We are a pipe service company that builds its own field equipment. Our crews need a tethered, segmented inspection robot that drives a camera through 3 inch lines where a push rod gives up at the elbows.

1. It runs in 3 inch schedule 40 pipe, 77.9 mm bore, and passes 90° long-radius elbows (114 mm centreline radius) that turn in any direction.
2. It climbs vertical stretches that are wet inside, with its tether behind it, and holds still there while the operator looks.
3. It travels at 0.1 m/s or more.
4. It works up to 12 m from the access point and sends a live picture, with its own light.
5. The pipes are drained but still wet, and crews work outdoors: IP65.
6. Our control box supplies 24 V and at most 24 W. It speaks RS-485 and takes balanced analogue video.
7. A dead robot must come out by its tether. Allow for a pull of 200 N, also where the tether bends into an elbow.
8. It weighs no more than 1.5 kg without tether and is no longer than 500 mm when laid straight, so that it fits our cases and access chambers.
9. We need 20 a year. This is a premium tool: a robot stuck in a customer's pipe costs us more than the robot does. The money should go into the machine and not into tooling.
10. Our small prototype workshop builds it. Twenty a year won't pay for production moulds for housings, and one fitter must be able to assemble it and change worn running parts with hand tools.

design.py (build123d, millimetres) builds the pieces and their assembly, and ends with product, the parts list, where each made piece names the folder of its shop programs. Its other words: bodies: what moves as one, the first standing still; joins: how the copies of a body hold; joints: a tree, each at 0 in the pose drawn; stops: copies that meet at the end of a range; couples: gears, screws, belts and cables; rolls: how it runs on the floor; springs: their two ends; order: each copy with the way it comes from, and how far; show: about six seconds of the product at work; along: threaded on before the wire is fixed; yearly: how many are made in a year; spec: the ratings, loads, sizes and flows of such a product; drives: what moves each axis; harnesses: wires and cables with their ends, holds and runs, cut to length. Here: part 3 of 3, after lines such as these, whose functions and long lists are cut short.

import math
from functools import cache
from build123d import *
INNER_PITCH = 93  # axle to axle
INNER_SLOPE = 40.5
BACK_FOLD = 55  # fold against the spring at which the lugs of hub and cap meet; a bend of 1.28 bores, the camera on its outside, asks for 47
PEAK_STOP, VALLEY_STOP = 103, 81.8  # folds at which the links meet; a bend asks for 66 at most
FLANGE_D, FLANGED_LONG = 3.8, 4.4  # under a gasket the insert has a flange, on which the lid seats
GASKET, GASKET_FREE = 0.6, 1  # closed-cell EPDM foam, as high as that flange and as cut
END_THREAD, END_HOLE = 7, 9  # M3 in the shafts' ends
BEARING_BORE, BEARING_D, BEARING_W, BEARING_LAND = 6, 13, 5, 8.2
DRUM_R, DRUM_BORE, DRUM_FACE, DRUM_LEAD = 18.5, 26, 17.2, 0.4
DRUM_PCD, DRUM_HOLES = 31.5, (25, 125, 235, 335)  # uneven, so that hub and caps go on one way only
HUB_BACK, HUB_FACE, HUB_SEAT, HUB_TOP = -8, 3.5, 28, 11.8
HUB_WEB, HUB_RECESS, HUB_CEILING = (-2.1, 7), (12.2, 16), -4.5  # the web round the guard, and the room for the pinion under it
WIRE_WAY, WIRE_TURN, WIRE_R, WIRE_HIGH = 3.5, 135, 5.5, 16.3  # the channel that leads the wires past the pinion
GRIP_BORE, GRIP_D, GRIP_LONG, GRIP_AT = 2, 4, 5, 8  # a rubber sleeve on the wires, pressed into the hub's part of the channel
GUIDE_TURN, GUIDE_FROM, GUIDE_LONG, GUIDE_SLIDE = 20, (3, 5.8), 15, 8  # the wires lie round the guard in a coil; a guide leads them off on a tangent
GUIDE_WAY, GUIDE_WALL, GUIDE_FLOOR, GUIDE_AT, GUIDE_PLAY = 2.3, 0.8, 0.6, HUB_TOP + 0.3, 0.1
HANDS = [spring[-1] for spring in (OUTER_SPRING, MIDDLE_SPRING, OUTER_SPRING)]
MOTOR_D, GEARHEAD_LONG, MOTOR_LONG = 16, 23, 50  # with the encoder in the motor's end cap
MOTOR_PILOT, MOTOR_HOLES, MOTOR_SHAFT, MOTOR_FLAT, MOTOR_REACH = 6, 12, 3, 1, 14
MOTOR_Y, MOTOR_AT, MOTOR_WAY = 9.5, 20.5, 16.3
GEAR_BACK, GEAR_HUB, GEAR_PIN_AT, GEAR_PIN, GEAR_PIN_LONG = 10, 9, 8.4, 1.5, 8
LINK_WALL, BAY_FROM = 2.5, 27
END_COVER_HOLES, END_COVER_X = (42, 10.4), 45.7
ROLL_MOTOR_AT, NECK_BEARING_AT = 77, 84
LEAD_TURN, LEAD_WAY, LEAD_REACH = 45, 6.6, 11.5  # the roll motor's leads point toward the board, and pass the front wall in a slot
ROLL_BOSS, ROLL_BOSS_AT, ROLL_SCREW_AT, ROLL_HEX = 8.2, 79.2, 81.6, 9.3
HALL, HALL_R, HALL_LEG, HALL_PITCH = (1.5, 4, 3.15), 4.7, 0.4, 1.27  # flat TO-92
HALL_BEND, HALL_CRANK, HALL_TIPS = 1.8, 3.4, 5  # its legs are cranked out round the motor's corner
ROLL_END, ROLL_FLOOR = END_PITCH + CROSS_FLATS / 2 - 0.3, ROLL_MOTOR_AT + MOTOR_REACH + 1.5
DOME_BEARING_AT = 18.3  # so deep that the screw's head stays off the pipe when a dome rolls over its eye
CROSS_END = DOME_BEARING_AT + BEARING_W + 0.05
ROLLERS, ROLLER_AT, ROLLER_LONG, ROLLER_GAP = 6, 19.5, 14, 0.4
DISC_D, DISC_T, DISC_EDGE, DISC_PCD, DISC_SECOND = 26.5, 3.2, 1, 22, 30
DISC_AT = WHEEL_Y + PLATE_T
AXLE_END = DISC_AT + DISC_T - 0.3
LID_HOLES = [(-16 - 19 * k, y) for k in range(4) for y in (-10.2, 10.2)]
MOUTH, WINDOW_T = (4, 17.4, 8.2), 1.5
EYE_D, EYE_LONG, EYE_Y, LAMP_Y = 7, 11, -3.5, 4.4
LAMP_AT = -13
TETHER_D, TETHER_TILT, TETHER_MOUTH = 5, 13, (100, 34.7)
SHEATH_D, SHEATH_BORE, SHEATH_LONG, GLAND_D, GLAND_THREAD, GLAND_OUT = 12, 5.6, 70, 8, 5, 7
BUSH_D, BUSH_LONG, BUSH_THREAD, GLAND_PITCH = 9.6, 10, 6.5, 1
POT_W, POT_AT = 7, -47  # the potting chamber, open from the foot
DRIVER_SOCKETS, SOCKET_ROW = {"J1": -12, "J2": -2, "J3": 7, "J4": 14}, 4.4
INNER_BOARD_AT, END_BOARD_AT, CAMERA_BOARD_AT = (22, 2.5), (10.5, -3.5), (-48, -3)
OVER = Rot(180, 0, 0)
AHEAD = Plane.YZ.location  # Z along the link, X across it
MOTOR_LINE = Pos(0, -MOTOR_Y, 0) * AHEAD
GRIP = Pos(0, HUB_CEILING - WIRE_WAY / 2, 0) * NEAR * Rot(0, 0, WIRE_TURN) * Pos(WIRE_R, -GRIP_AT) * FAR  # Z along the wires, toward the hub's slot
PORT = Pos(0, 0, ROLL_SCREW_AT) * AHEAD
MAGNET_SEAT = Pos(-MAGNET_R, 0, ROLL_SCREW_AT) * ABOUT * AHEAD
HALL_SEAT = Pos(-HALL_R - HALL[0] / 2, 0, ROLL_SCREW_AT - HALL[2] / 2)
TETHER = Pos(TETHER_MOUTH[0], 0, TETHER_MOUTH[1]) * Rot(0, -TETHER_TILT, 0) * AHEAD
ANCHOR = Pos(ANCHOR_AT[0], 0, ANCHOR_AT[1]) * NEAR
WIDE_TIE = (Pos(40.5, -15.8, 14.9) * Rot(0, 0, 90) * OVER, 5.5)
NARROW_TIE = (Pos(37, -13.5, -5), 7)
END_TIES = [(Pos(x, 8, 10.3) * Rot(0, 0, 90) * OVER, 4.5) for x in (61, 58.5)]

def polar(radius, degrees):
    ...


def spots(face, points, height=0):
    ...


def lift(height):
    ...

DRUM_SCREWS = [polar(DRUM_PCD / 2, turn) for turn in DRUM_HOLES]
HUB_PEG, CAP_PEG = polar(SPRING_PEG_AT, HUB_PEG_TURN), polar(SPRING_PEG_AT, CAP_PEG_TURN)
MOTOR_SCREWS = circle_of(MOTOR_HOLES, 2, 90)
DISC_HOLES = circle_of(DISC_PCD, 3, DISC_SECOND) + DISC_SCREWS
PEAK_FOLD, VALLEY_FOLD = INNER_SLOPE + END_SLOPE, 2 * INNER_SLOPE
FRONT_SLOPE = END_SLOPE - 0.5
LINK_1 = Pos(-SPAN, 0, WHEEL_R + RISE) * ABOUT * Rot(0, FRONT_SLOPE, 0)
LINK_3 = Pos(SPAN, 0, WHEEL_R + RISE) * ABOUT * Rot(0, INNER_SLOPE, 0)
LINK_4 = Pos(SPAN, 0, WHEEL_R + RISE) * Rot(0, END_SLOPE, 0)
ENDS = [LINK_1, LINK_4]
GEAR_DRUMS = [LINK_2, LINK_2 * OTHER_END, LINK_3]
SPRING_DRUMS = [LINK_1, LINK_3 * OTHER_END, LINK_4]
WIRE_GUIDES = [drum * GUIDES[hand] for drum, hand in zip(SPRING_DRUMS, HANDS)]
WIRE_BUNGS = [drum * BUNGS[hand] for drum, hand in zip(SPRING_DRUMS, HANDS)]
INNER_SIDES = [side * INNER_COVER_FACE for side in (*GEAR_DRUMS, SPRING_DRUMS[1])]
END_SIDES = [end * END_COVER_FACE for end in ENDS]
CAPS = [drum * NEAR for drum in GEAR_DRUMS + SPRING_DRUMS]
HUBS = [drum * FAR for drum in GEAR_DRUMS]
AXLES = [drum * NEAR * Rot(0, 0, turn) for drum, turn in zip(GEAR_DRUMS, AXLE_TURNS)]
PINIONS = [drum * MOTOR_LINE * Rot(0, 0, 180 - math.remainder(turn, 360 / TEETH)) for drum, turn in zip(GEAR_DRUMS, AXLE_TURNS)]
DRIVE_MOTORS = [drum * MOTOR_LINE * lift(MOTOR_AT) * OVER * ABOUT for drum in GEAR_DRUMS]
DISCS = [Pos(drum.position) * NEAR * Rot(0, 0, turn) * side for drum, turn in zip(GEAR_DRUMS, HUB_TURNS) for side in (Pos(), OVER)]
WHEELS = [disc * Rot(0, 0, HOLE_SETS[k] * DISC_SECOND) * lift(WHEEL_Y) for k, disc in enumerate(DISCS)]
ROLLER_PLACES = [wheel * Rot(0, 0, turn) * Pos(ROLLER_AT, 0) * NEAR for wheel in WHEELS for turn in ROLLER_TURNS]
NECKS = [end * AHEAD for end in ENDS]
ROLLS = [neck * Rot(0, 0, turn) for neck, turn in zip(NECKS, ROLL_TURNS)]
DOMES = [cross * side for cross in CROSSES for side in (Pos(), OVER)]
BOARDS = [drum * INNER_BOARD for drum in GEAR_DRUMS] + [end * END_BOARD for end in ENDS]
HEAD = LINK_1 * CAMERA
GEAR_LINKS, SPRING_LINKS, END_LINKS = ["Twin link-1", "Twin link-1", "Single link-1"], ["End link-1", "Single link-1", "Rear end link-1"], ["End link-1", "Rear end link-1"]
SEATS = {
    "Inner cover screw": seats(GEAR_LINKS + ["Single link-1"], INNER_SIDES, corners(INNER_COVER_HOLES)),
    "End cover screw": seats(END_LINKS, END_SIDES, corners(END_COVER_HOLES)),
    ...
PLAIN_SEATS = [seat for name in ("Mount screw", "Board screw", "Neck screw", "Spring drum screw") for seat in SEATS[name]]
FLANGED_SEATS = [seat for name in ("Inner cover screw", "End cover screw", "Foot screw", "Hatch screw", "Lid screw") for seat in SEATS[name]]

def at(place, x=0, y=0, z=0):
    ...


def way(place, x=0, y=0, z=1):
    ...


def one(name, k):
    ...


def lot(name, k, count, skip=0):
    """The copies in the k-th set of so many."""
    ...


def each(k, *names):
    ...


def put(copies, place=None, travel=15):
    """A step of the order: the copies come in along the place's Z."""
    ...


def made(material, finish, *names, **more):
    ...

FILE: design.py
def folds(standing, stop):
    return [round(standing - stop, 1), round(standing + BACK_FOLD, 1)]


def tapped(d, pitch, places, deep):
    return [{"male": False, "d": d, "pitch": pitch, "from": at(place), "to": at(place, z=-deep)} for place in places]


BLUE, WHITE, BLACK, ALUMINIUM, STAINLESS = "#075c9c plastic", "#eeede8 plastic", "#1d1d1f plastic", "aluminium 6061-T6", "stainless steel 303"
GEARMOTOR = "planetary gear motor 16 mm, 24 V, 231:1, 48 rpm, 0.35 N m, 0.15 A, with encoder"
JOINT_BEARING = "thin section ball bearing 6705-2RS, stainless, sealed, 25 x 32 x 4, 0.67 kN"
AXLE_SCREW, DOME_SCREW = "Axle screw with thread lock", "Dome screw with thread lock"
MOTOR_THREADS = tapped(1.6, 0.35, spots(Pos(), MOTOR_SCREWS), 3.2)
NITRILE = {"material": "rubber NBR", "finish": "black rubber"}
pieces = {
    # The resin is a tough grade that bears 100 C, since a motor at full load reaches 80 C
    **made("resin", BLUE, "Twin link", "Single link", "End link", "Rear end link", "Roll neck", "Wire guide", "Coil cap"),
    **made("resin", WHITE, "Inner cover", "End cover"),
    **made("resin", BLACK, "Tether sleeve"),
    **made("ABS", BLACK, "Camera housing", "Camera lid"),
    **made("acrylic", "clear", "Camera window"),
    **made("foam", "#e4e4df rubber", "Inner cover gasket", "End cover gasket"),
    **made("foam", "black rubber", "Motor hatch gasket", "End hatch gasket", "Top gasket", "Foot gasket", "Lid gasket", "Window gasket"),
    **made("silicone", "black rubber", "Dome tread"),
    **made("aluminium 5052-H32", "#17171b anodised aluminium", "Motor hatch", "End hatch"),
    **made(ALUMINIUM, "#075c9c anodised aluminium", "Drum cap", "Outer spring cap", "Middle spring cap"),
    **made(ALUMINIUM, "#075c9c anodised aluminium", "Joint hub", threads=tapped(2, 0.4, spots(lift(HUB_FACE), DRUM_SCREWS), HUB_FACE)),
    **made(ALUMINIUM, "#17171b anodised aluminium", "Wheel hub", threads=tapped(2, 0.4, spots(lift(DISC_AT + DISC_T), DISC_HOLES), DISC_T)),
    **made(ALUMINIUM, "#9b9b90 matt anodised aluminium", "Wheel plate"),
    **made(ALUMINIUM, "aluminium", "Motor mount", "Roll mount"),
    **made(STAINLESS, "stainless steel", "Wheel axle", threads=tapped(3, 0.5, [lift(AXLE_END), OVER * lift(AXLE_END)], END_THREAD)),
    **made(STAINLESS, "stainless steel", "Cross axle", threads=tapped(3, 0.5, [lift(CROSS_END), OVER * lift(CROSS_END)], END_THREAD)),
    **made(STAINLESS, "stainless steel", "Roll shaft", threads=tapped(3, 0.5, [lift(ROLL_END)], END_THREAD) + tapped(3, 0.5, [PORT * lift(ROLL_BOSS / 2)], ROLL_BOSS / 2)),
    **made(STAINLESS, "stainless steel", "Seal collar"),
    **made("phosphor bronze", "bronze", "Axle guard"),
    **made("stainless steel 304", "stainless steel", "Wear ring"),
    **made("stainless spring steel 301", "stainless steel", "Outer torsion spring", "Middle torsion spring"),  # EN 10270-3 1.4310 HS, stress-relieved after coiling
    **made("acetal (POM)", BLACK, "Dome core"),
    **made("rubber NBR", "black rubber", "Roller", "Joint V-ring"),
    **made("brass C360", "brass", "Roller sleeve"),  # runs on its pin in waterproof grease
    **made("brass C360", "brass", "Gland bush", threads=tapped(GLAND_D, GLAND_PITCH, [Pos()], BUSH_THREAD)),
    **made("FR4", "green", "Driver board", "Camera board"),
    **{name: {"bought": GEARMOTOR, "material": "steel", "finish": "steel", "grams": 55, "threads": MOTOR_THREADS} for name in ("Drive gearmotor", "Roll gearmotor")},
    **{name: {"bought": GEARMOTOR, "material": "steel", "finish": "steel", "grams": 1} for name in ("Drive gearmotor shaft", "Roll gearmotor shaft")},
    "Home sensor": {"bought": "Hall sensor DRV5033, flat TO-92, 3.3 V", "material": "epoxy", "finish": "black plastic", "grams": 0.1},
    "Home magnet": {"bought": "MAGNET 2x1"},
    "Motor mitre gear": {"bought": "hardened bevel gear 1:1, module 0.8, 16 teeth, D bore 3", "material": "hardened steel", "finish": "blackened steel", "grams": 2.7,
                         "threads": tapped(2, 0.4, [lift(GEAR_PIN_AT) * AHEAD * lift(GEAR_HUB / 2)], GEAR_HUB / 2 - MOTOR_FLAT)},
    "Axle mitre gear": {"bought": "hardened bevel gear 1:1, module 0.8, 16 teeth, bore 6, cross hole 1.5", "material": "hardened steel", "finish": "blackened steel", "grams": 1.9},
    # The 686 are the stainless kind, as those of the domes get wet. They and the 6705 are drawn without their balls
    "Bearing outer ring": {"bought": "BEARING 686"},
    "Bearing inner ring": {"bought": "BEARING 686"},
    "Pinion bearing outer ring": {"bought": "BEARING 683"},
    "Pinion bearing inner ring": {"bought": "BEARING 683"},
    "Joint bearing outer ring": {"bought": JOINT_BEARING, "material": "stainless steel 440C", "finish": "ground stainless steel", "grams": 4.4},
    "Joint bearing inner ring": {"bought": JOINT_BEARING, "material": "stainless steel 440C", "finish": "ground stainless steel", "grams": 2.7},
    "Retaining ring": {"bought": "flat snap ring without lugs for shaft 25, groove 24.3 x 0.7, stainless", "material": "stainless spring steel 301",
                       "finish": "stainless steel", "grams": 0.5, "flexible": True},
    "Axle circlip": {"bought": "shaft circlip DIN 471 6 x 0.7, groove 5.7 x 0.8, stainless", "material": "stainless spring steel 301",
                     "finish": "stainless steel", "grams": 0.14, "flexible": True},
    "Axle shim": {"bought": "bearing shim 6 x 8 x 0.3, stainless", "material": "stainless steel 304", "finish": "stainless steel", "grams": 0.05},
    "Pinion shim": {"bought": "bearing shim 3 x 5 x 0.3, stainless", "material": "stainless steel 304", "finish": "stainless steel", "grams": 0.03},
    "Seal counterface": {"bought": "shim ring DIN 988 13 x 19 x 0.5, stainless", "material": "stainless steel 304", "finish": "stainless steel", "grams": 0.6},
    "Axle V-ring": {"bought": "V-ring seal V-8A for shaft 8, NBR", "grams": 0.15, **NITRILE},
    "Roll V-ring": {"bought": "V-ring seal V-12A for shaft 12, NBR", "grams": 0.5, **NITRILE},
    "Port plug": {"bought": "rubber sealing plug 3 x 3, NBR", "grams": 0.03, **NITRILE},
    "Neck O-ring": {"bought": "ORING 27x1"},
    "Drum O-ring": {"bought": "ORING 24x1"},
    "Collar O-ring": {"bought": "ORING 6x1"},
    "Wire sleeve": {"bought": "rubber cable sleeve 2 x 4 x 5", "material": "rubber CR", "finish": "black rubber", "grams": 0.06},
    "Anchor pin": {"bought": "ISO2338 3x12", "finish": "stainless steel"},
    "Gear pin": {"bought": "slotted spring pin ISO 8752 1.5 x 8, heavy duty, 1.58 kN", "material": "spring steel", "finish": "oiled spring steel", "grams": 0.066, "flexible": True},
    "Roller pin": {"bought": "ISO2338 2x18", "finish": "stainless steel"},
    "Blind rivet": {"bought": "blind rivet 2.4 x 8, dome, aluminium, grip 4 to 6", "material": "aluminium AlMg3.5", "finish": "aluminium", "grams": 0.15, "set": True},
    "Camera": {"bought": "analogue camera module 7 mm, 5 V 0.4 W, CVBS 75 ohm", "material": "aluminium and glass", "finish": "black", "grams": 1.5},
    "Lamp": {"bought": "LED 5", "finish": "clear"},
    "Cable gland": {"bought": "cable gland M8 x 1, cable 3 to 5 mm, nylon, IP68", "material": "PA6", "finish": "#d9d6c4 plastic", "grams": 1,
                    "threads": [{"male": True, "d": GLAND_D, "pitch": GLAND_PITCH, "from": [0, 0, 0], "to": [0, 0, -GLAND_THREAD]}]},
    "Insert": {"bought": "INSERT M2x4"},  # sold for heat setting; resin doesn't melt, so epoxy keys into the knurl
    "Sleeve insert": {"bought": "INSERT M3x5"},
    "Flanged insert": {"bought": "knurled brass threaded insert M2 x 4.4, body 3, flange 3.8 x 0.6", "material": "brass", "finish": "brass", "grams": 0.17,
                       "threads": tapped(2, 0.4, [lift(GASKET)], FLANGED_LONG)},
    "Washer": {"bought": "plain washer JIS B 1256 M3, 3.2 x 8 x 0.5", "material": "stainless steel 304", "finish": "stainless steel", "grams": 0.17},
    "Lock washer": {"bought": "split lock washer JIS B 1251 M3, 3.1 x 5.9 x 0.7", "material": "stainless steel 304", "finish": "stainless steel", "grams": 0.1},
    **{name: {"bought": "ISO4762 M2x6", "finish": "#1b1b1d blackened stainless steel"} for name in ("End cover screw", "Foot screw", "Mount screw", "Lid screw")},
    # Gear drum, hub, motor and set screws also take thread lock; the gland takes thread tape
    **{name: {"bought": size, "finish": "stainless steel"} for name, size in (
        ("Hatch screw", "ISO10642 M2x6"), ("Spring drum screw", "ISO10642 M2x6"), ("Gear drum screw", "ISO10642 M2x22"), ("Board screw", "ISO4762 M2x4"),
        ("Neck screw", "ISO4762 M2x10"), ("Hub screw", "ISO4762 M2x8"), ("Motor screw", "ISO4762 M1.6x4"), (DOME_SCREW, "ISO4762 M3x6"),
        ("Gear set screw", "ISO4026 M2x3"), ("Roll set screw", "ISO4026 M3x3"))},
    "Inner cover screw": {"bought": "ISO4762 M2x8", "finish": "#1b1b1d blackened stainless steel"},
    "Sleeve screw": {"bought": "ISO4762 M3x10", "finish": "#1b1b1d blackened stainless steel"},
    AXLE_SCREW: {"bought": "ISO4762 M3x6", "finish": "#1b1b1d blackened stainless steel"},
}

GEAR_BODIES, SPRING_BODIES, END_BODIES = ["link 2", "link 2", "link 3"], ["link 1", "link 3", "link 4"], ["link 1", "link 4"]
BODY_OF = {**dict(zip(GEAR_LINKS + END_LINKS, GEAR_BODIES + END_BODIES)), "Roll neck-1": "link 1", "Roll neck-2": "link 4", "Camera housing-1": "link 1"}
SPRINGS = ["Outer torsion spring-1", "Middle torsion spring-1", "Outer torsion spring-2"]  # each has an end in two bodies, and is listed with its hub's
CAP_NAMES = [*lot("Drum cap", 0, 3), "Outer spring cap-1", "Middle spring cap-1", "Outer spring cap-2"]
END_COVERS = lot("End cover", 0, 2)
bodies = {
    "link 2": ["Twin link-1"],
    "link 1": ["End link-1", *each(0, "Top gasket", "Camera housing", "Lid gasket", "Window gasket", "Camera lid", "Camera window", "Camera", "Lamp", "Camera board")],
    "link 3": ["Single link-1", *each(3, "Inner cover", "Inner cover gasket")],
    "link 4": ["Rear end link-1", *each(0, "Foot gasket", "Tether sleeve", "Gland bush", "Cable gland", "Anchor pin")],
}
# The window is bonded by its back; its gasket seals it.
joins = [[copy, "Camera housing-1", "glue"] for copy in each(0, "Camera window", "Camera", "Lamp")] + [[copy, "Tether sleeve-1", "glue"] for copy in each(0, "Gland bush", "Anchor pin")]
joints = [
    {"name": "J1", "type": "hinge", "on": "link 2", "moves": "link 1", "at": at(HUBS[0]), "axis": [0, 1, 0], "range": folds(INNER_SLOPE + FRONT_SLOPE, PEAK_STOP), "lifted": True},
    {"name": "J2", "type": "hinge", "on": "link 2", "moves": "link 3", "at": at(HUBS[1]), "axis": [0, 1, 0], "range": folds(VALLEY_FOLD, VALLEY_STOP), "lifted": True},
    {"name": "J3", "type": "hinge", "on": "link 3", "moves": "link 4", "at": at(HUBS[2]), "axis": [0, -1, 0], "range": folds(PEAK_FOLD, PEAK_STOP), "lifted": True},
]
couples, drives, springs, order = [], [], [], []
INSERTS = [(one(name, k), host, place) for name, group in (("Insert", PLAIN_SEATS), ("Flanged insert", FLANGED_SEATS), ("Sleeve insert", SEATS["Sleeve screw"]))
           for k, (host, place) in enumerate(group)]
for copy, host, _ in INSERTS:
    bodies[BODY_OF[host]].append(copy)
    joins.append([copy, host, "glue"])
for name, group in SEATS.items():
    for k, (host, _) in enumerate(group):
        bodies[BODY_OF[host]].append(one(name, k))


def with_inserts(host):
    """The steps that put a printed piece down and bond its inserts, side by side."""
    sides = {}
    for copy, carrier, place in INSERTS:
        if carrier == host:
            sides.setdefault(tuple(way(place)), []).append(copy)
    return [put(host), *({"put": copies, "from": list(side), "travel": 6} for side, copies in sides.items())]


def bearing(k):
    return each(k, "Bearing outer ring", "Bearing inner ring")


# The three joints with their drives. Each wheel hub is set on its hexagon with a retaining compound of medium strength.
for k in range(3):
    bodies[GEAR_BODIES[k]] += [*each(k, "Inner cover", "Inner cover gasket", "Motor hatch", "Motor hatch gasket", "Drum cap", "Drum O-ring", "Joint hub", "Axle guard", "Joint V-ring", "Wire sleeve",
                                     "Joint bearing inner ring", "Retaining ring", "Motor mount", "Pinion bearing outer ring", "Drive gearmotor", "Bearing outer ring", "Driver board"),
                               one("Drum O-ring", k + 6), SPRINGS[k], *lot("Gear drum screw", k, len(DRUM_HOLES)), *lot("Motor screw", k, 2)]
    bodies[SPRING_BODIES[k]] += [CAP_NAMES[k + 3], *each(k + 3, "Drum O-ring", "Bearing outer ring", "Wire sleeve"), *each(k, "Joint bearing outer ring", "Wear ring", "Wire guide", "Coil cap")]
    bodies[f"axle {k + 1}"] = [*each(k, "Wheel axle", "Axle mitre gear", "Gear pin", "Axle circlip", "Bearing inner ring"), one("Bearing inner ring", k + 3),
                               *(copy for name, count in (("Axle shim", 2), ("Axle V-ring", 2), ("Wheel hub", 2), ("Washer", 2), (AXLE_SCREW, 2), ("Wheel plate", 4), ("Hub screw", 6),
                                                          ("Roller pin", 2 * ROLLERS), ("Blind rivet", 2 * ROLLERS)) for copy in lot(name, k, count))]
    bodies[f"pinion {k + 1}"] = each(k, "Drive gearmotor shaft", "Pinion bearing inner ring", "Pinion shim", "Motor mitre gear", "Gear set screw")
    joins += [[*each(k, "Axle guard", "Joint hub"), "glue"], [*each(k, "Coil cap", "Wire guide"), "glue"],
              *([copy, SPRING_LINKS[k], "glue"] for copy in each(k, "Joint bearing outer ring", "Wear ring", "Wire guide")),
              [*each(k, "Pinion bearing outer ring", "Motor mount"), "glue"],
              [*each(k, "Wire sleeve", "Joint hub"), "press"], [one("Wire sleeve", k + 3), SPRING_LINKS[k], "press"],
              [*each(k, "Gear pin", "Wheel axle"), "press"], [*each(k, "Gear pin", "Axle mitre gear"), "press"],
              *([one("Bearing outer ring", i), CAP_NAMES[i], "glue"] for i in (k, k + 3)), *([copy, one("Wheel axle", k), "glue"] for copy in lot("Wheel hub", k, 2))]
    joints += [{"name": f"W{k + 1}", "type": "hinge", "on": GEAR_BODIES[k], "moves": f"axle {k + 1}", "at": at(AXLES[k]), "axis": [0, -1, 0]},
               {"name": f"motor {k + 1}", "type": "hinge", "on": GEAR_BODIES[k], "moves": f"pinion {k + 1}", "at": at(DRIVE_MOTORS[k]), "axis": way(DRIVE_MOTORS[k])}]
    couples.append({"follows": f"motor {k + 1}", "drive": f"W{k + 1}", "ratio": -way(AXLES[k])[1], "between": each(k, "Motor mitre gear", "Axle mitre gear")})
    drives.append({"joint": f"W{k + 1}", "by": each(k, "Drive gearmotor", "Drive gearmotor shaft"), "rated": 0.33, "peak": 0.43, "speed": 288})
    springs.append({"copy": SPRINGS[k], "from": [GEAR_BODIES[k], at(HUBS[k], *HUB_PEG, HUB_BACK)], "to": [SPRING_BODIES[k], at(CAPS[k + 3], *CAP_PEG, DRUM_FACE)]})
    order += [
        {"group": f"mount {k + 1}", "steps": [put(one("Motor mount", k)), put(each(k, "Pinion bearing outer ring", "Pinion bearing inner ring"), DRIVE_MOTORS[k])]},
        {"group": f"drive {k + 1}", "steps": [put(each(k, "Drive gearmotor", "Drive gearmotor shaft")), put(f"@mount {k + 1}", DRIVE_MOTORS[k], 20), put(lot("Motor screw", k, 2), DRIVE_MOTORS[k])]},
        {"group": f"axle {k + 1}", "steps": [put(one("Wheel axle", k)), put(one("Axle mitre gear", k), AXLES[k], 25), put(one("Gear pin", k), AXLES[k] * AHEAD)]},
        {"group": f"hub {k + 1}", "steps": [
            put(one("Joint hub", k)), put(one("Axle guard", k), HUBS[k], 25), put(one("Joint V-ring", k), HUBS[k]),
            put(each(k, "Joint bearing outer ring", "Joint bearing inner ring"), HUBS[k]), put(one("Retaining ring", k), HUBS[k]), put(one("Drum O-ring", k + 6), CAPS[k])]},
        *({"group": f"cap {i + 1}", "steps": [put(CAP_NAMES[i]), put(bearing(i), CAPS[i] * OVER), put(one("Drum O-ring", i), CAPS[i] * OVER)]} for i in (k, k + 3))]

for k, wheel in enumerate(WHEELS):
    numbers = range(k * ROLLERS, (k + 1) * ROLLERS)
    for i in numbers:
        bodies[f"roller {i + 1}"] = each(i, "Roller sleeve", "Roller")
        joins.append([*each(i, "Roller", "Roller sleeve"), "overmould"])
        joints.append({"name": f"roller {i + 1}", "type": "hinge", "on": f"axle {k // 2 + 1}", "moves": f"roller {i + 1}", "at": at(ROLLER_PLACES[i]), "axis": way(ROLLER_PLACES[i])})
        order.append({"group": f"roller {i + 1}", "steps": [put(one("Roller sleeve", i)), put(one("Roller", i), ROLLER_PLACES[i]), put(one("Roller pin", i), ROLLER_PLACES[i], 20)]})
    order.append({"group": f"wheel {k + 1}", "steps": [
        put(one("Wheel plate", 2 * k + 1)), *(put(f"@roller {i + 1}", wheel) for i in numbers), put(one("Wheel plate", 2 * k), wheel),
        put(lot("Blind rivet", k, ROLLERS), wheel), put(one("Wheel hub", k), wheel), put(lot("Hub screw", k, 3), wheel * OVER)]})

# The four domes
for k, dome in enumerate(DOMES):
    outer_rings = lot("Bearing outer ring", k, 2, 10)
    bodies[f"dome {k + 1}"] = [*each(k, "Dome core", "Dome tread"), *outer_rings]
    joins += [[*each(k, "Dome tread", "Dome core"), "overmould"], *([copy, one("Dome core", k), "press"] for copy in outer_rings)]
    order.append({"group": f"dome {k + 1}", "steps": [put(one("Dome core", k)), {**put(one("Dome tread", k)), "in_place": "poured"},
                                                      put(bearing(10 + 2 * k), dome * OVER), put(bearing(11 + 2 * k), dome)]})

# The two roll units. Retaining compound between motor shaft and roll shaft carries the torque, 2 N m; the set screw on the flat backs it.
# Only the neck's bearings locate the roll shaft: it is clamped in them first, and slides to its depth on the motor's shaft as the neck is screwed down.
# The set screw, started in the shaft beforehand, is tightened last, through the port.
for k, name in enumerate(("front roll", "rear roll")):
    bodies[END_BODIES[k]] += [*each(k, "Roll neck", "End cover gasket", "End hatch", "End hatch gasket", "Port plug", "Roll mount", "Neck O-ring", "Roll gearmotor", "Home sensor",
                                    "Seal counterface"), END_COVERS[k], one("Driver board", k + 3), *lot("Bearing outer ring", k, 2, 6), *lot("Motor screw", k + 3, 2)]
    bodies[name] = [*each(k, "Roll shaft", "Roll gearmotor shaft", "Roll set screw", "Home magnet", "Seal collar", "Collar O-ring", "Roll V-ring", "Cross axle"),
                    *lot("Bearing inner ring", k, 2, 6), *lot("Bearing inner ring", k, 4, 10), *lot("Washer", k, 2, 6), one("Washer", k + 10),
                    *lot("Lock washer", k, 2), *lot(DOME_SCREW, k, 2), *each(k + 4, "Lock washer", DOME_SCREW)]
    joins += [[copy, one("Roll neck", k), "glue"] for copy in (*lot("Bearing outer ring", k, 2, 6), one("Seal counterface", k))]
    joins += [[*each(k, *pair), "glue"] for pair in (("Roll shaft", "Roll gearmotor shaft"), ("Home magnet", "Roll shaft"), ("Home sensor", "Roll neck"))]
    joins.append([*each(k, "Port plug", "Roll neck"), "press"])
    joints.append({"name": f"R{k + 1}", "type": "hinge", "on": END_BODIES[k], "moves": name, "at": at(NECKS[k], z=NECK_BEARING_AT + BEARING_W), "axis": way(NECKS[k])})
    joints += [{"name": f"dome {i + 1}", "type": "hinge", "on": name, "moves": f"dome {i + 1}", "at": at(DOMES[i], z=DOME_BEARING_AT), "axis": way(DOMES[i])} for i in (2 * k, 2 * k + 1)]
    drives.append({"joint": f"R{k + 1}", "by": each(k, "Roll gearmotor", "Roll gearmotor shaft"), "rated": 0.35, "peak": 0.45, "speed": 288})
    order += [
        {"group": f"roll drive {k + 1}", "steps": [
            put(each(k, "Roll gearmotor", "Roll gearmotor shaft")), put(one("Roll mount", k), NECKS[k], 30), put(lot("Motor screw", k + 3, 2), NECKS[k])]},
        {"group": f"roll shaft {k + 1}", "steps": [put(one("Roll shaft", k)), put(one("Roll set screw", k), ROLLS[k] * PORT), put(one("Home magnet", k), ROLLS[k] * MAGNET_SEAT)]},
        {"group": f"collar {k + 1}", "steps": [put(one("Seal collar", k)), put(one("Collar O-ring", k), NECKS[k])]},
        {"group": f"neck {k + 1}", "steps": [
            *with_inserts(one("Roll neck", k)), put(one("Home sensor", k), NECKS[k] * OVER), put(bearing(6 + 2 * k), NECKS[k]), put(bearing(7 + 2 * k), NECKS[k]),
            put(one("Seal counterface", k), NECKS[k]), put(f"@roll shaft {k + 1}", NECKS[k] * OVER, 40), put(f"@collar {k + 1}", NECKS[k]),
            *(put(copy, NECKS[k]) for copy in (*each(k, "Roll V-ring", "Cross axle"), one("Washer", k + 10), *each(k + 4, "Lock washer", DOME_SCREW)))]}]


def board_steps(k):
    return [put(one("Driver board", k), BOARDS[k]), put(lot("Board screw", k, 2), BOARDS[k])]


def drive_steps(k):
    """The motor slides in through the hatch; its gear goes on from inside the drum."""
    line = GEAR_DRUMS[k] * MOTOR_LINE
    path = [[5 * v for v in way(line * OVER)], [25 * v for v in way(CAPS[k])]]
    return [put(f"@drive {k + 1}", line, 110), put(lot("Mount screw", k, 2), line, 100),
            *({"put": [copy], "path": path} for copy in each(k, "Pinion shim", "Motor mitre gear")), put(one("Gear set screw", k), PINIONS[k] * AHEAD),
            *board_steps(k), put(one("Motor hatch gasket", k), line, 45), put(one("Motor hatch", k), line, 45), put(lot("Hatch screw", k, 2), line)]


def roll_steps(k):
    back = NECKS[k] * OVER
    return [put(f"@roll drive {k + 1}", NECKS[k], 60), put(one("Neck O-ring", k), NECKS[k], 45), put(f"@neck {k + 1}", NECKS[k], 45), put(lot("Neck screw", k, 4), back, 20),
            put(one("End hatch gasket", k), END_SIDES[k], 25), put(one("End hatch", k), END_SIDES[k], 25), put(lot("Hatch screw", k + 3, 2), back),
            put(one("Port plug", k), NECKS[k] * PORT), *board_steps(k + 3)]


def bung_step(k):
    """The narrow drum's wire sleeve goes in from the bay."""
    return {"put": [one("Wire sleeve", k + 3)], "path": [[12 * v for v in way(WIRE_BUNGS[k])], [40 * v for v in way((END_SIDES[0], INNER_SIDES[3], END_SIDES[1])[k])]]}


def hub_steps(k):
    """The hub goes into the narrow drum with its bearing and seals."""
    return [put(one("Wear ring", k), CAPS[k], 45), put(f"@hub {k + 1}", CAPS[k], 45)]


def axle_steps(k):
    """The wires are laid after the spring, with both drums open, and the sleeves' bores are filled with silicone."""
    path = [[GUIDE_SLIDE * v for v in way(WIRE_GUIDES[k], -1, 0, 0)], [15 * v for v in way(HUBS[k])]]
    return [put(SPRINGS[k], HUBS[k], 40), {"put": [one("Wire guide", k)], "path": path}, put(one("Wire sleeve", k), CAPS[k]), put(one("Coil cap", k), HUBS[k]),
            put(f"@axle {k + 1}", CAPS[k], 60), put(one("Axle shim", 2 * k), CAPS[k]), put(f"@cap {k + 1}", CAPS[k], 20),
            put(lot("Gear drum screw", k, len(DRUM_HOLES)), CAPS[k], 25), put(one("Axle circlip", k), HUBS[k]), put(one("Axle shim", 2 * k + 1), HUBS[k]),
            put(f"@cap {k + 4}", HUBS[k], 20), put(lot("Spring drum screw", k, len(DRUM_HOLES)), HUBS[k])]


order += [
    {"group": "window", "steps": [put("Camera window-1"), put("Window gasket-1", HEAD * AHEAD)]},
    {"group": "camera", "steps": [*with_inserts("Camera housing-1"), put(["Camera-1", "Lamp-1"], HEAD), put("@window", HEAD)]},
    {"group": "tether", "steps": [put("Tether sleeve-1"), put("Gland bush-1", LINK_4 * TETHER, 45), put("Cable gland-1", LINK_4 * TETHER), put("Anchor pin-1", LINK_4 * ANCHOR, 20)]},
    {"group": "link 1", "steps": [*with_inserts("End link-1"), bung_step(0), *roll_steps(0), *hub_steps(0)]},
    {"group": "link 3", "steps": [*with_inserts("Single link-1"), bung_step(1), *drive_steps(2), *hub_steps(1)]},
    {"group": "link 4", "steps": [*with_inserts("Rear end link-1"), bung_step(2), *roll_steps(1), *hub_steps(2)]},
    *with_inserts("Twin link-1"), *drive_steps(0), *drive_steps(1),
    *(step for k in range(3) for step in (put("@" + SPRING_BODIES[k], HUBS[k], 60), *axle_steps(k))),
    put("Top gasket-1", LINK_1), put("@camera", LINK_1), put(lot("Foot screw", 0, 4), LINK_1, 25), put("Camera board-1", HEAD), put(lot("Board screw", 5, 2), HEAD),
    put("Lid gasket-1", HEAD), put("Camera lid-1", HEAD), put(lot("Lid screw", 0, len(LID_HOLES)), HEAD),
    put("Foot gasket-1", LINK_4), put("@tether", LINK_4), put(lot("Sleeve screw", 0, 4), LINK_4)]
for name, covers, sides in (("Inner cover", lot("Inner cover", 0, 4), INNER_SIDES), ("End cover", END_COVERS, END_SIDES)):
    for k, side in enumerate(sides):
        order += [put(one(name + " gasket", k), side), put(covers[k], side), put(lot(name + " screw", k, 4), side)]
for k, side in enumerate(DISCS):
    order += [put(one("Axle V-ring", k), side), put(f"@wheel {k + 1}", side, 20), put(one("Washer", k), side), put(one(AXLE_SCREW, k), side)]
for k, side in enumerate(DOMES):
    order += [put(f"@dome {k + 1}", side, 20), put(one("Washer", k + 6), side), put(one("Lock washer", k), side), put(one(DOME_SCREW, k), side)]

# Wiring but for the tether
# Rails   +24V, 1 A: from the control box outside the pipe, through its 1 A fuse and its emergency stop, which cuts all drives.
#         VM: on each board, behind a series diode and a suppressor. +3V3, 30 mA: each driver board's converter. +5V, 0.1 A: the camera board's.
# Chain   tether - board 5 - joint 3 - board 3 - joint 2 - board 2 - twin link - board 1 - joint 1 - board 4 - head - camera board;
#         each stretch carries +24V, ground, the RS-485 pair and the video pair; each pair is twisted from plug to plug.
# Drives  W1, W2, W3: the bridges of boards 1, 2, 3 (socket J4, limited to 0.19 A); R1, R2: those of boards 4, 5. No brakes.
#         Each bridge reports its current, and the board cuts a drive that stalls or stays over 0.15 A for 5 s.
# Inputs  encoders: socket J3 of each board; home sensors of R1, R2: socket J5 of boards 4, 5; camera and lamp: sockets J2, J3 of the camera board.
VOLTS, MOTOR_AMPS = 24, 0.19
VIDEO = [("VIDEO_P", "AWG32 yellow", 0.01), ("VIDEO_N", "AWG32 green", 0.01)]
BUS = [("+24V", "AWG28 red", 1), ("GND", "AWG28 black", 1), ("RS485_A", "AWG32 white", 0.03), ("RS485_B", "AWG32 blue", 0.03), *VIDEO]
MOTOR_LEADS = [("MOTOR_A", "AWG30 red", MOTOR_AMPS), ("MOTOR_B", "AWG30 black", MOTOR_AMPS)]
ENCODER_LEADS = [("+3V3", "AWG32 orange", 0.01), ("GND", "AWG32 black", 0.01), ("ENC_A", "AWG32 grey", 0.001), ("ENC_B", "AWG32 violet", 0.001)]
HOME_LEADS = [*ENCODER_LEADS[:2], ("HOME", "AWG32 brown", 0.001)]
CAMERA_LEADS = [("+5V", "AWG32 red", 0.08), ("GND", "AWG32 black", 0.08), VIDEO[0], ("GND", "AWG32 green", 0.01)]
LAMP_LEADS = [("LAMP", "AWG32 red", 0.02), ("GND", "AWG32 black", 0.02)]
FREE = {"to drum": 14, "channel": 48, "coil": (109, 103, 109), "to tie": (54, 13, 52), "from tie": (11, 57, 9), "twin link": 57, "drive": 28, "drive encoder": 35,
        "roll": 13, "roll encoder": 19, "home": 77, "head": 51, "camera": 16, "lamp": 12, "tether": 122, "sleeve": 52.5, "potted": 8.5, "tails": 54}  # free lengths
# The wires in a joint: the turns begun and the radius of their coil, and by hand the angles and heights by which they climb through the hub's slot to its start
COIL_TURNS, COIL_R = 2, 5.9
CLIMBS = {-1: ((225, -5.8), (185, -3), (150, 0.5), (110, 4.5), (75, 8), (30, 10)), 1: ((225, -6), (175, -3.8), (150, 0), (150, 4.5), (175, 8.2), (225, 10))}


def route(frame, *points):
    return [at(frame, *point) for point in points]


def plug(k, socket_name, threaded=False):
    return {"board": "Camera board-1" if k is None else one("Driver board", k), "ref": socket_name, **({"fitted_in_place": True} if threaded else {}),
            **({"keyed": "the two bus sockets are in parallel, so either will do"} if k is not None and socket_name in ("J1", "J2") else {})}


def terminal(copy, kind, frame, point, out, pitch):
    return {"on": copy, "by": kind, "at": at(frame, *point), "out": way(frame, *out), "row": way(frame, 0, 1, 0), "pitch": pitch}


def wires(leads, first="a", second="b"):
    return [[net, f"{first}.{pin + 1}", f"{second}.{pin + 1}", size + " flex", amps] for pin, (net, size, amps) in enumerate(leads)]


def harness(name, after, first, second, via, leads, **holds):
    stops = ["a", *via, "b"]
    cuts = [stops.index(stop) for stop in ("a", *holds, "b")]
    runs = [{"via": stops[i:j + 1], **({"cover": "twisted"} if leads is BUS else {})} for i, j in zip(cuts, cuts[1:])]
    return {"name": name, "after": after, "ends": {"a": first, "b": second}, "holds": holds, "runs": runs, "wires": wires(leads)}


def window_way(drum, socket_name):
    """From a socket of an inner link's board over its edge into the link."""
    x = INNER_PITCH / 2 + DRIVER_SOCKETS[socket_name]
    return route(drum, (x, -INNER_BOARD_AT[0], 15), (x, -14, 14.4))


def tied(link, place):
    return {"tie": link, "at": at(place), "along": way(place, 1, 0, 0)}


def motor_leads(copy, frame, face, y):
    """Where leads leave the top of a motor's end cap."""
    return terminal(copy, "lead", frame, (face, y, math.sqrt((MOTOR_D / 2) ** 2 - y**2)), (0, 0, 1), 0.75)


END_SOCKETS = {name: END_COVER_X - x for name, x in DRIVER_SOCKETS.items()}
TO_TOP_WAY = ((END_SOCKETS["J2"], 12, 10), (46.5, 6, 11.8), (41.5, 0, 11.8), (35, -0.5, 12.3), (31, 0, 16.5))
harnesses = []
for k, (gear, sprung) in enumerate(zip(GEAR_DRUMS, SPRING_DRUMS)):
    # Along the channel past the pinion, through the hub's slot, round the guard in a loose coil, and out through the guide.
    # The coil opens and closes as the joint folds: between guard and arbor it takes the whole travel, and the wires bend on 4 mm or more.
    leaves, side = 180 + VALLEY_FOLD if k == 1 else 180 - PEAK_FOLD, HUB_CEILING - WIRE_WAY / 2
    grip, bung = gear * GRIP, WIRE_BUNGS[k] * lift(GRIP_LONG / 2)
    channel = route(gear, (39, -9.5, 15), (33, side, 16), (BAY_FROM, side, WIRE_HIGH), (12, side, WIRE_HIGH)) + [at(grip, z=-6)]
    *climb, (first, low) = CLIMBS[HANDS[k]]
    turn, rise = leaves + HANDS[k] * (360 * COIL_TURNS - 90 + GUIDE_TURN) - first, GUIDE_AT + GUIDE_FLOOR + GUIDE_WAY / 2 - low
    coil = route(HUBS[k], *((*polar(WIRE_R, angle), z) for angle, z in climb), *((*polar(COIL_R, first + turn * i / 20), low + rise * i / 20) for i in range(21)))
    if k == 1:
        last, tie = plug(2, "J2", True), NARROW_TIE
        to_tie, from_tie = [], [*route(sprung, (45, -11, -1), (48, -5, 10), (48.5, 4, 13.5)), *window_way(LINK_3, "J2")[::-1]]
    else:
        last, tie = plug(3 + k // 2, "J1", True), END_TIES[k // 2]
        x = tie[0].position.X
        to_tie, from_tie = route(sprung, (38, -14, 6.3), (x - 11, -13.5, 7.5), (x - 2, -8, 8.8), (x - 0.3, 0, 10.2)), [at(sprung, (x + END_SOCKETS["J1"]) / 2, 13.3, 9.6)]
    harnesses.append(harness(
        f"Joint {k + 1}", one("Wire sleeve", k), plug(k, "J1", True), last,
        [FREE["to drum"], at(gear, 37.5, -22, 15.3), "wide", FREE["channel"], *channel, "hub", FREE["coil"][k], *coil,
         "bung", FREE["to tie"][k], *to_tie, "narrow", FREE["from tie"][k], *from_tie], BUS,
        wide=tied(GEAR_LINKS[k], gear * WIDE_TIE[0]), hub={"by": one("Wire sleeve", k), "at": at(grip), "along": way(grip)},
        bung={"by": one("Wire sleeve", k + 3), "at": at(bung), "along": way(bung)}, narrow=tied(SPRING_LINKS[k], sprung * tie[0])))
    for name, socket_name, y, leads in (("drive", "J4", -1.6, MOTOR_LEADS), ("drive encoder", "J3", 1.2, ENCODER_LEADS)):
        start = motor_leads(one("Drive gearmotor", k), gear * Pos(0, -MOTOR_Y), MOTOR_AT + MOTOR_LONG - 1, y)
        points = route(gear, (67.5, y - MOTOR_Y, 11.5), (63.5, y - MOTOR_Y, 12.3)) + window_way(gear, socket_name)[::-1]
        harnesses.append(harness(f"{name.capitalize()} leads {k + 1}", one("Board screw", 2 * k), start, plug(k, socket_name), [FREE[name], *points], leads))
harnesses.append(harness("Twin link", "Board screw-4", plug(0, "J2"), plug(1, "J2"),
                         [FREE["twin link"], *window_way(GEAR_DRUMS[0], "J2"), *window_way(GEAR_DRUMS[1], "J2")[::-1]], BUS))
for k, end in enumerate(ENDS):
    screw = one("Board screw", 6 + 2 * k)
    for name, socket_name, y, leads, points in (("roll", "J4", 2.2, MOTOR_LEADS, ((29.5, 9.8, 7.4), (END_SOCKETS["J4"], 12.3, 8.6))),
                                                ("roll encoder", "J3", -0.5, ENCODER_LEADS, ((30.5, 7, 8.2), (34.5, 8, 9), (37.5, 10, 9.3), (END_SOCKETS["J3"], 12.5, 8.8)))):
        start = motor_leads(one("Roll gearmotor", k), end * Rot(-LEAD_TURN, 0, 0), ROLL_MOTOR_AT - MOTOR_LONG + 1.3, y)
        harnesses.append(harness(f"{name.capitalize()} leads {k + 1}", screw, start, plug(3 + k, socket_name, True), [FREE[name], *route(end, *points)], leads))
    # Soldered to the sensor's legs and sleeved on the bench; then along the motor's side, over its back and over the board's edge
    start = terminal(one("Home sensor", k), "solder", NECKS[k] * HALL_SEAT, (-HALL_CRANK, 0, -HALL_TIPS), (0, 0, -1), HALL_PITCH)
    points = route(end, (70, -8.9, 0), (63, -8.9, 0), (56, -8.8, 3), (52.5, -4, 8.6), (50, 3, 8.8), (44, 9, 7.3), (42.5, 16, 5.5), (40, 21, 0), (37, 21.5, -5.5))
    harnesses.append(harness(f"Home leads {k + 1}", one("Home sensor", k), start, {**plug(3 + k, "J5", True), "after": screw}, [FREE["home"], *points], HOME_LEADS))
harnesses += [
    harness("Head", "Board screw-11", plug(3, "J2"), plug(None, "J1"), [FREE["head"], *route(LINK_1, *TO_TOP_WAY, (29.3, 0, 22), (31, 0, 26))], BUS),
    harness("Camera", "Board screw-11", terminal("Camera-1", "lead", HEAD, (-MOUTH[0] - 0.1 - EYE_LONG, EYE_Y, 0), (-1, 0, 0), 1), plug(None, "J2"),
            [FREE["camera"], at(HEAD, -22, EYE_Y, -2.5)], CAMERA_LEADS),
    harness("Lamp", "Board screw-11", terminal("Lamp-1", "solder", HEAD, (LAMP_AT - 4, LAMP_Y, 0), (-1, 0, 0), 2.5), plug(None, "J3"),
            [FREE["lamp"], at(HEAD, -24, LAMP_Y, -1.5)], LAMP_LEADS)]
SHEATH, TETHER_PULL = LINK_4 * TETHER, 200

# The tether is 15 m long and trails to the control box; only its first stretch is drawn, whose cut end rides with link 4
# It is spliced, tied to the anchor pin and potted through the sleeve's open foot, before the sleeve is screwed down.
harnesses.append({
    "name": "Tether", "after": "Anchor pin-1",
    "ends": {"box": {"by": "open", "body": "link 4", "at": [233, -78, 4], "out": [-0.1, 0.93, 0.35]},
             "a": {"by": "splice", "body": "link 4", "at": at(SHEATH, z=POT_AT - 2), "along": way(SHEATH)}, "b": {**plug(4, "J2", True), "after": "Sleeve screw-1"}},
    "holds": {"gland": {"by": "Cable gland-1", "at": at(SHEATH, z=GLAND_OUT / 2), "along": way(SHEATH)},
              "potting": {"by": "glue", "on": "Tether sleeve-1", "at": at(SHEATH, y=1.9, z=POT_AT - 10), "along": way(SHEATH)}},
    "runs": [["box", FREE["tether"], [230, -54, 13], [222, -31, 24], [207, -13, 36], "gland", FREE["sleeve"], "a"],
             ["a", FREE["potted"], "potting", FREE["tails"], *route(LINK_4, (34, 0, 20.3), *TO_TOP_WAY[::-1]), "b"]],
    "cables": [{"kind": "6x0.08 robot cable, PUR, two twisted pairs, aramid cord of 1 kN", "d": TETHER_D, "from": "box", "to": "a",
                "cores": [[net, str(pin + 1), str(pin + 1), size.split()[1] + (" 0.5 mm2" if amps == 1 else ""), amps] for pin, (net, size, amps) in enumerate(BUS)]}],
    "wires": wires(BUS)})

product = {
    "name": "Articulated pipe inspection robot, tethered, for 3 inch pipe",
    "yearly": 20,
    "pieces": pieces,
    "bodies": bodies,
    "joins": joins,
    "joints": joints,
    "stops": [{"joint": joints[k]["name"], "at": end, "between": pair}
              for k, folded in enumerate((["End link-1", "Motor hatch-2"], ["Motor hatch-1", "Single link-1"], ["Single link-1", "End hatch-2"]))
              for end, pair in zip(joints[k]["range"], (folded, [one("Joint hub", k), CAP_NAMES[k + 3]]))],
    "couples": couples,
    "drives": drives,
    "springs": springs,
    # On a floor only the middle wheels drive; in the pipe all three axles do, the outer two on the opposite wall
    "rolls": {"along": [-1, 0, 0], "wheels": [["W2", *lot("Roller", 1, 2 * ROLLERS)], *([f"dome {k + 1}", one("Dome tread", k)] for k in range(4))]},
    "harnesses": harnesses,
    "order": order,
    # To roll about the pipe the robot creeps, to and fro if an elbow is near. With its axles 15 degrees off a crown both rollers of each are skewed alike and roll,
    # on a helix of 12 mm a quarter turn: 1.3 N of pin friction against the domes' 3.4 N of wet grip. Parked on a crown and a gap, they would skid.
    "show": [
        {"light": True, "seconds": 0.3},
        {"move": {"roll": 157, "W1": -360, "W3": -360}, "seconds": 1.4},
        {"move": {"J2": 30, "J3": 56.6}, "seconds": 0.8},
        {"move": {"J1": 45}, "seconds": 0.6},
        {"move": {"R1": 180, "W1": -480, "W3": -480}, "seconds": 0.8},
        {"move": {"J1": 0}, "seconds": 0.6},
        {"move": {"J2": 0, "J3": 2.2}, "seconds": 0.7},
        {"move": {"R2": 180, "roll": 209, "W1": -600, "W3": -600}, "seconds": 0.8},
    ],
    "spec": {"grams": 1150,
             "volts": VOLTS, "watts": 24, "use": "wet drains, splash water, outdoor", "ip": 65,
             # A dead robot is drawn out no faster than it drives, 0.12 m/s: its wheels then turn the gearheads, and the motors stay under the suppressors' 26 V.
             # On entering the tightest bend the taut tether leaves the gland 64 degrees off the sleeve.
             "loads": [{"on": "Anchor pin-1", "newtons": TETHER_PULL, "way": way(SHEATH), "at": at(LINK_4 * ANCHOR)},
                       {"on": "Cable gland-1", "newtons": TETHER_PULL, "way": way(SHEATH * Rot(64, 0, 0)), "at": at(SHEATH, z=GLAND_OUT)}]},
}
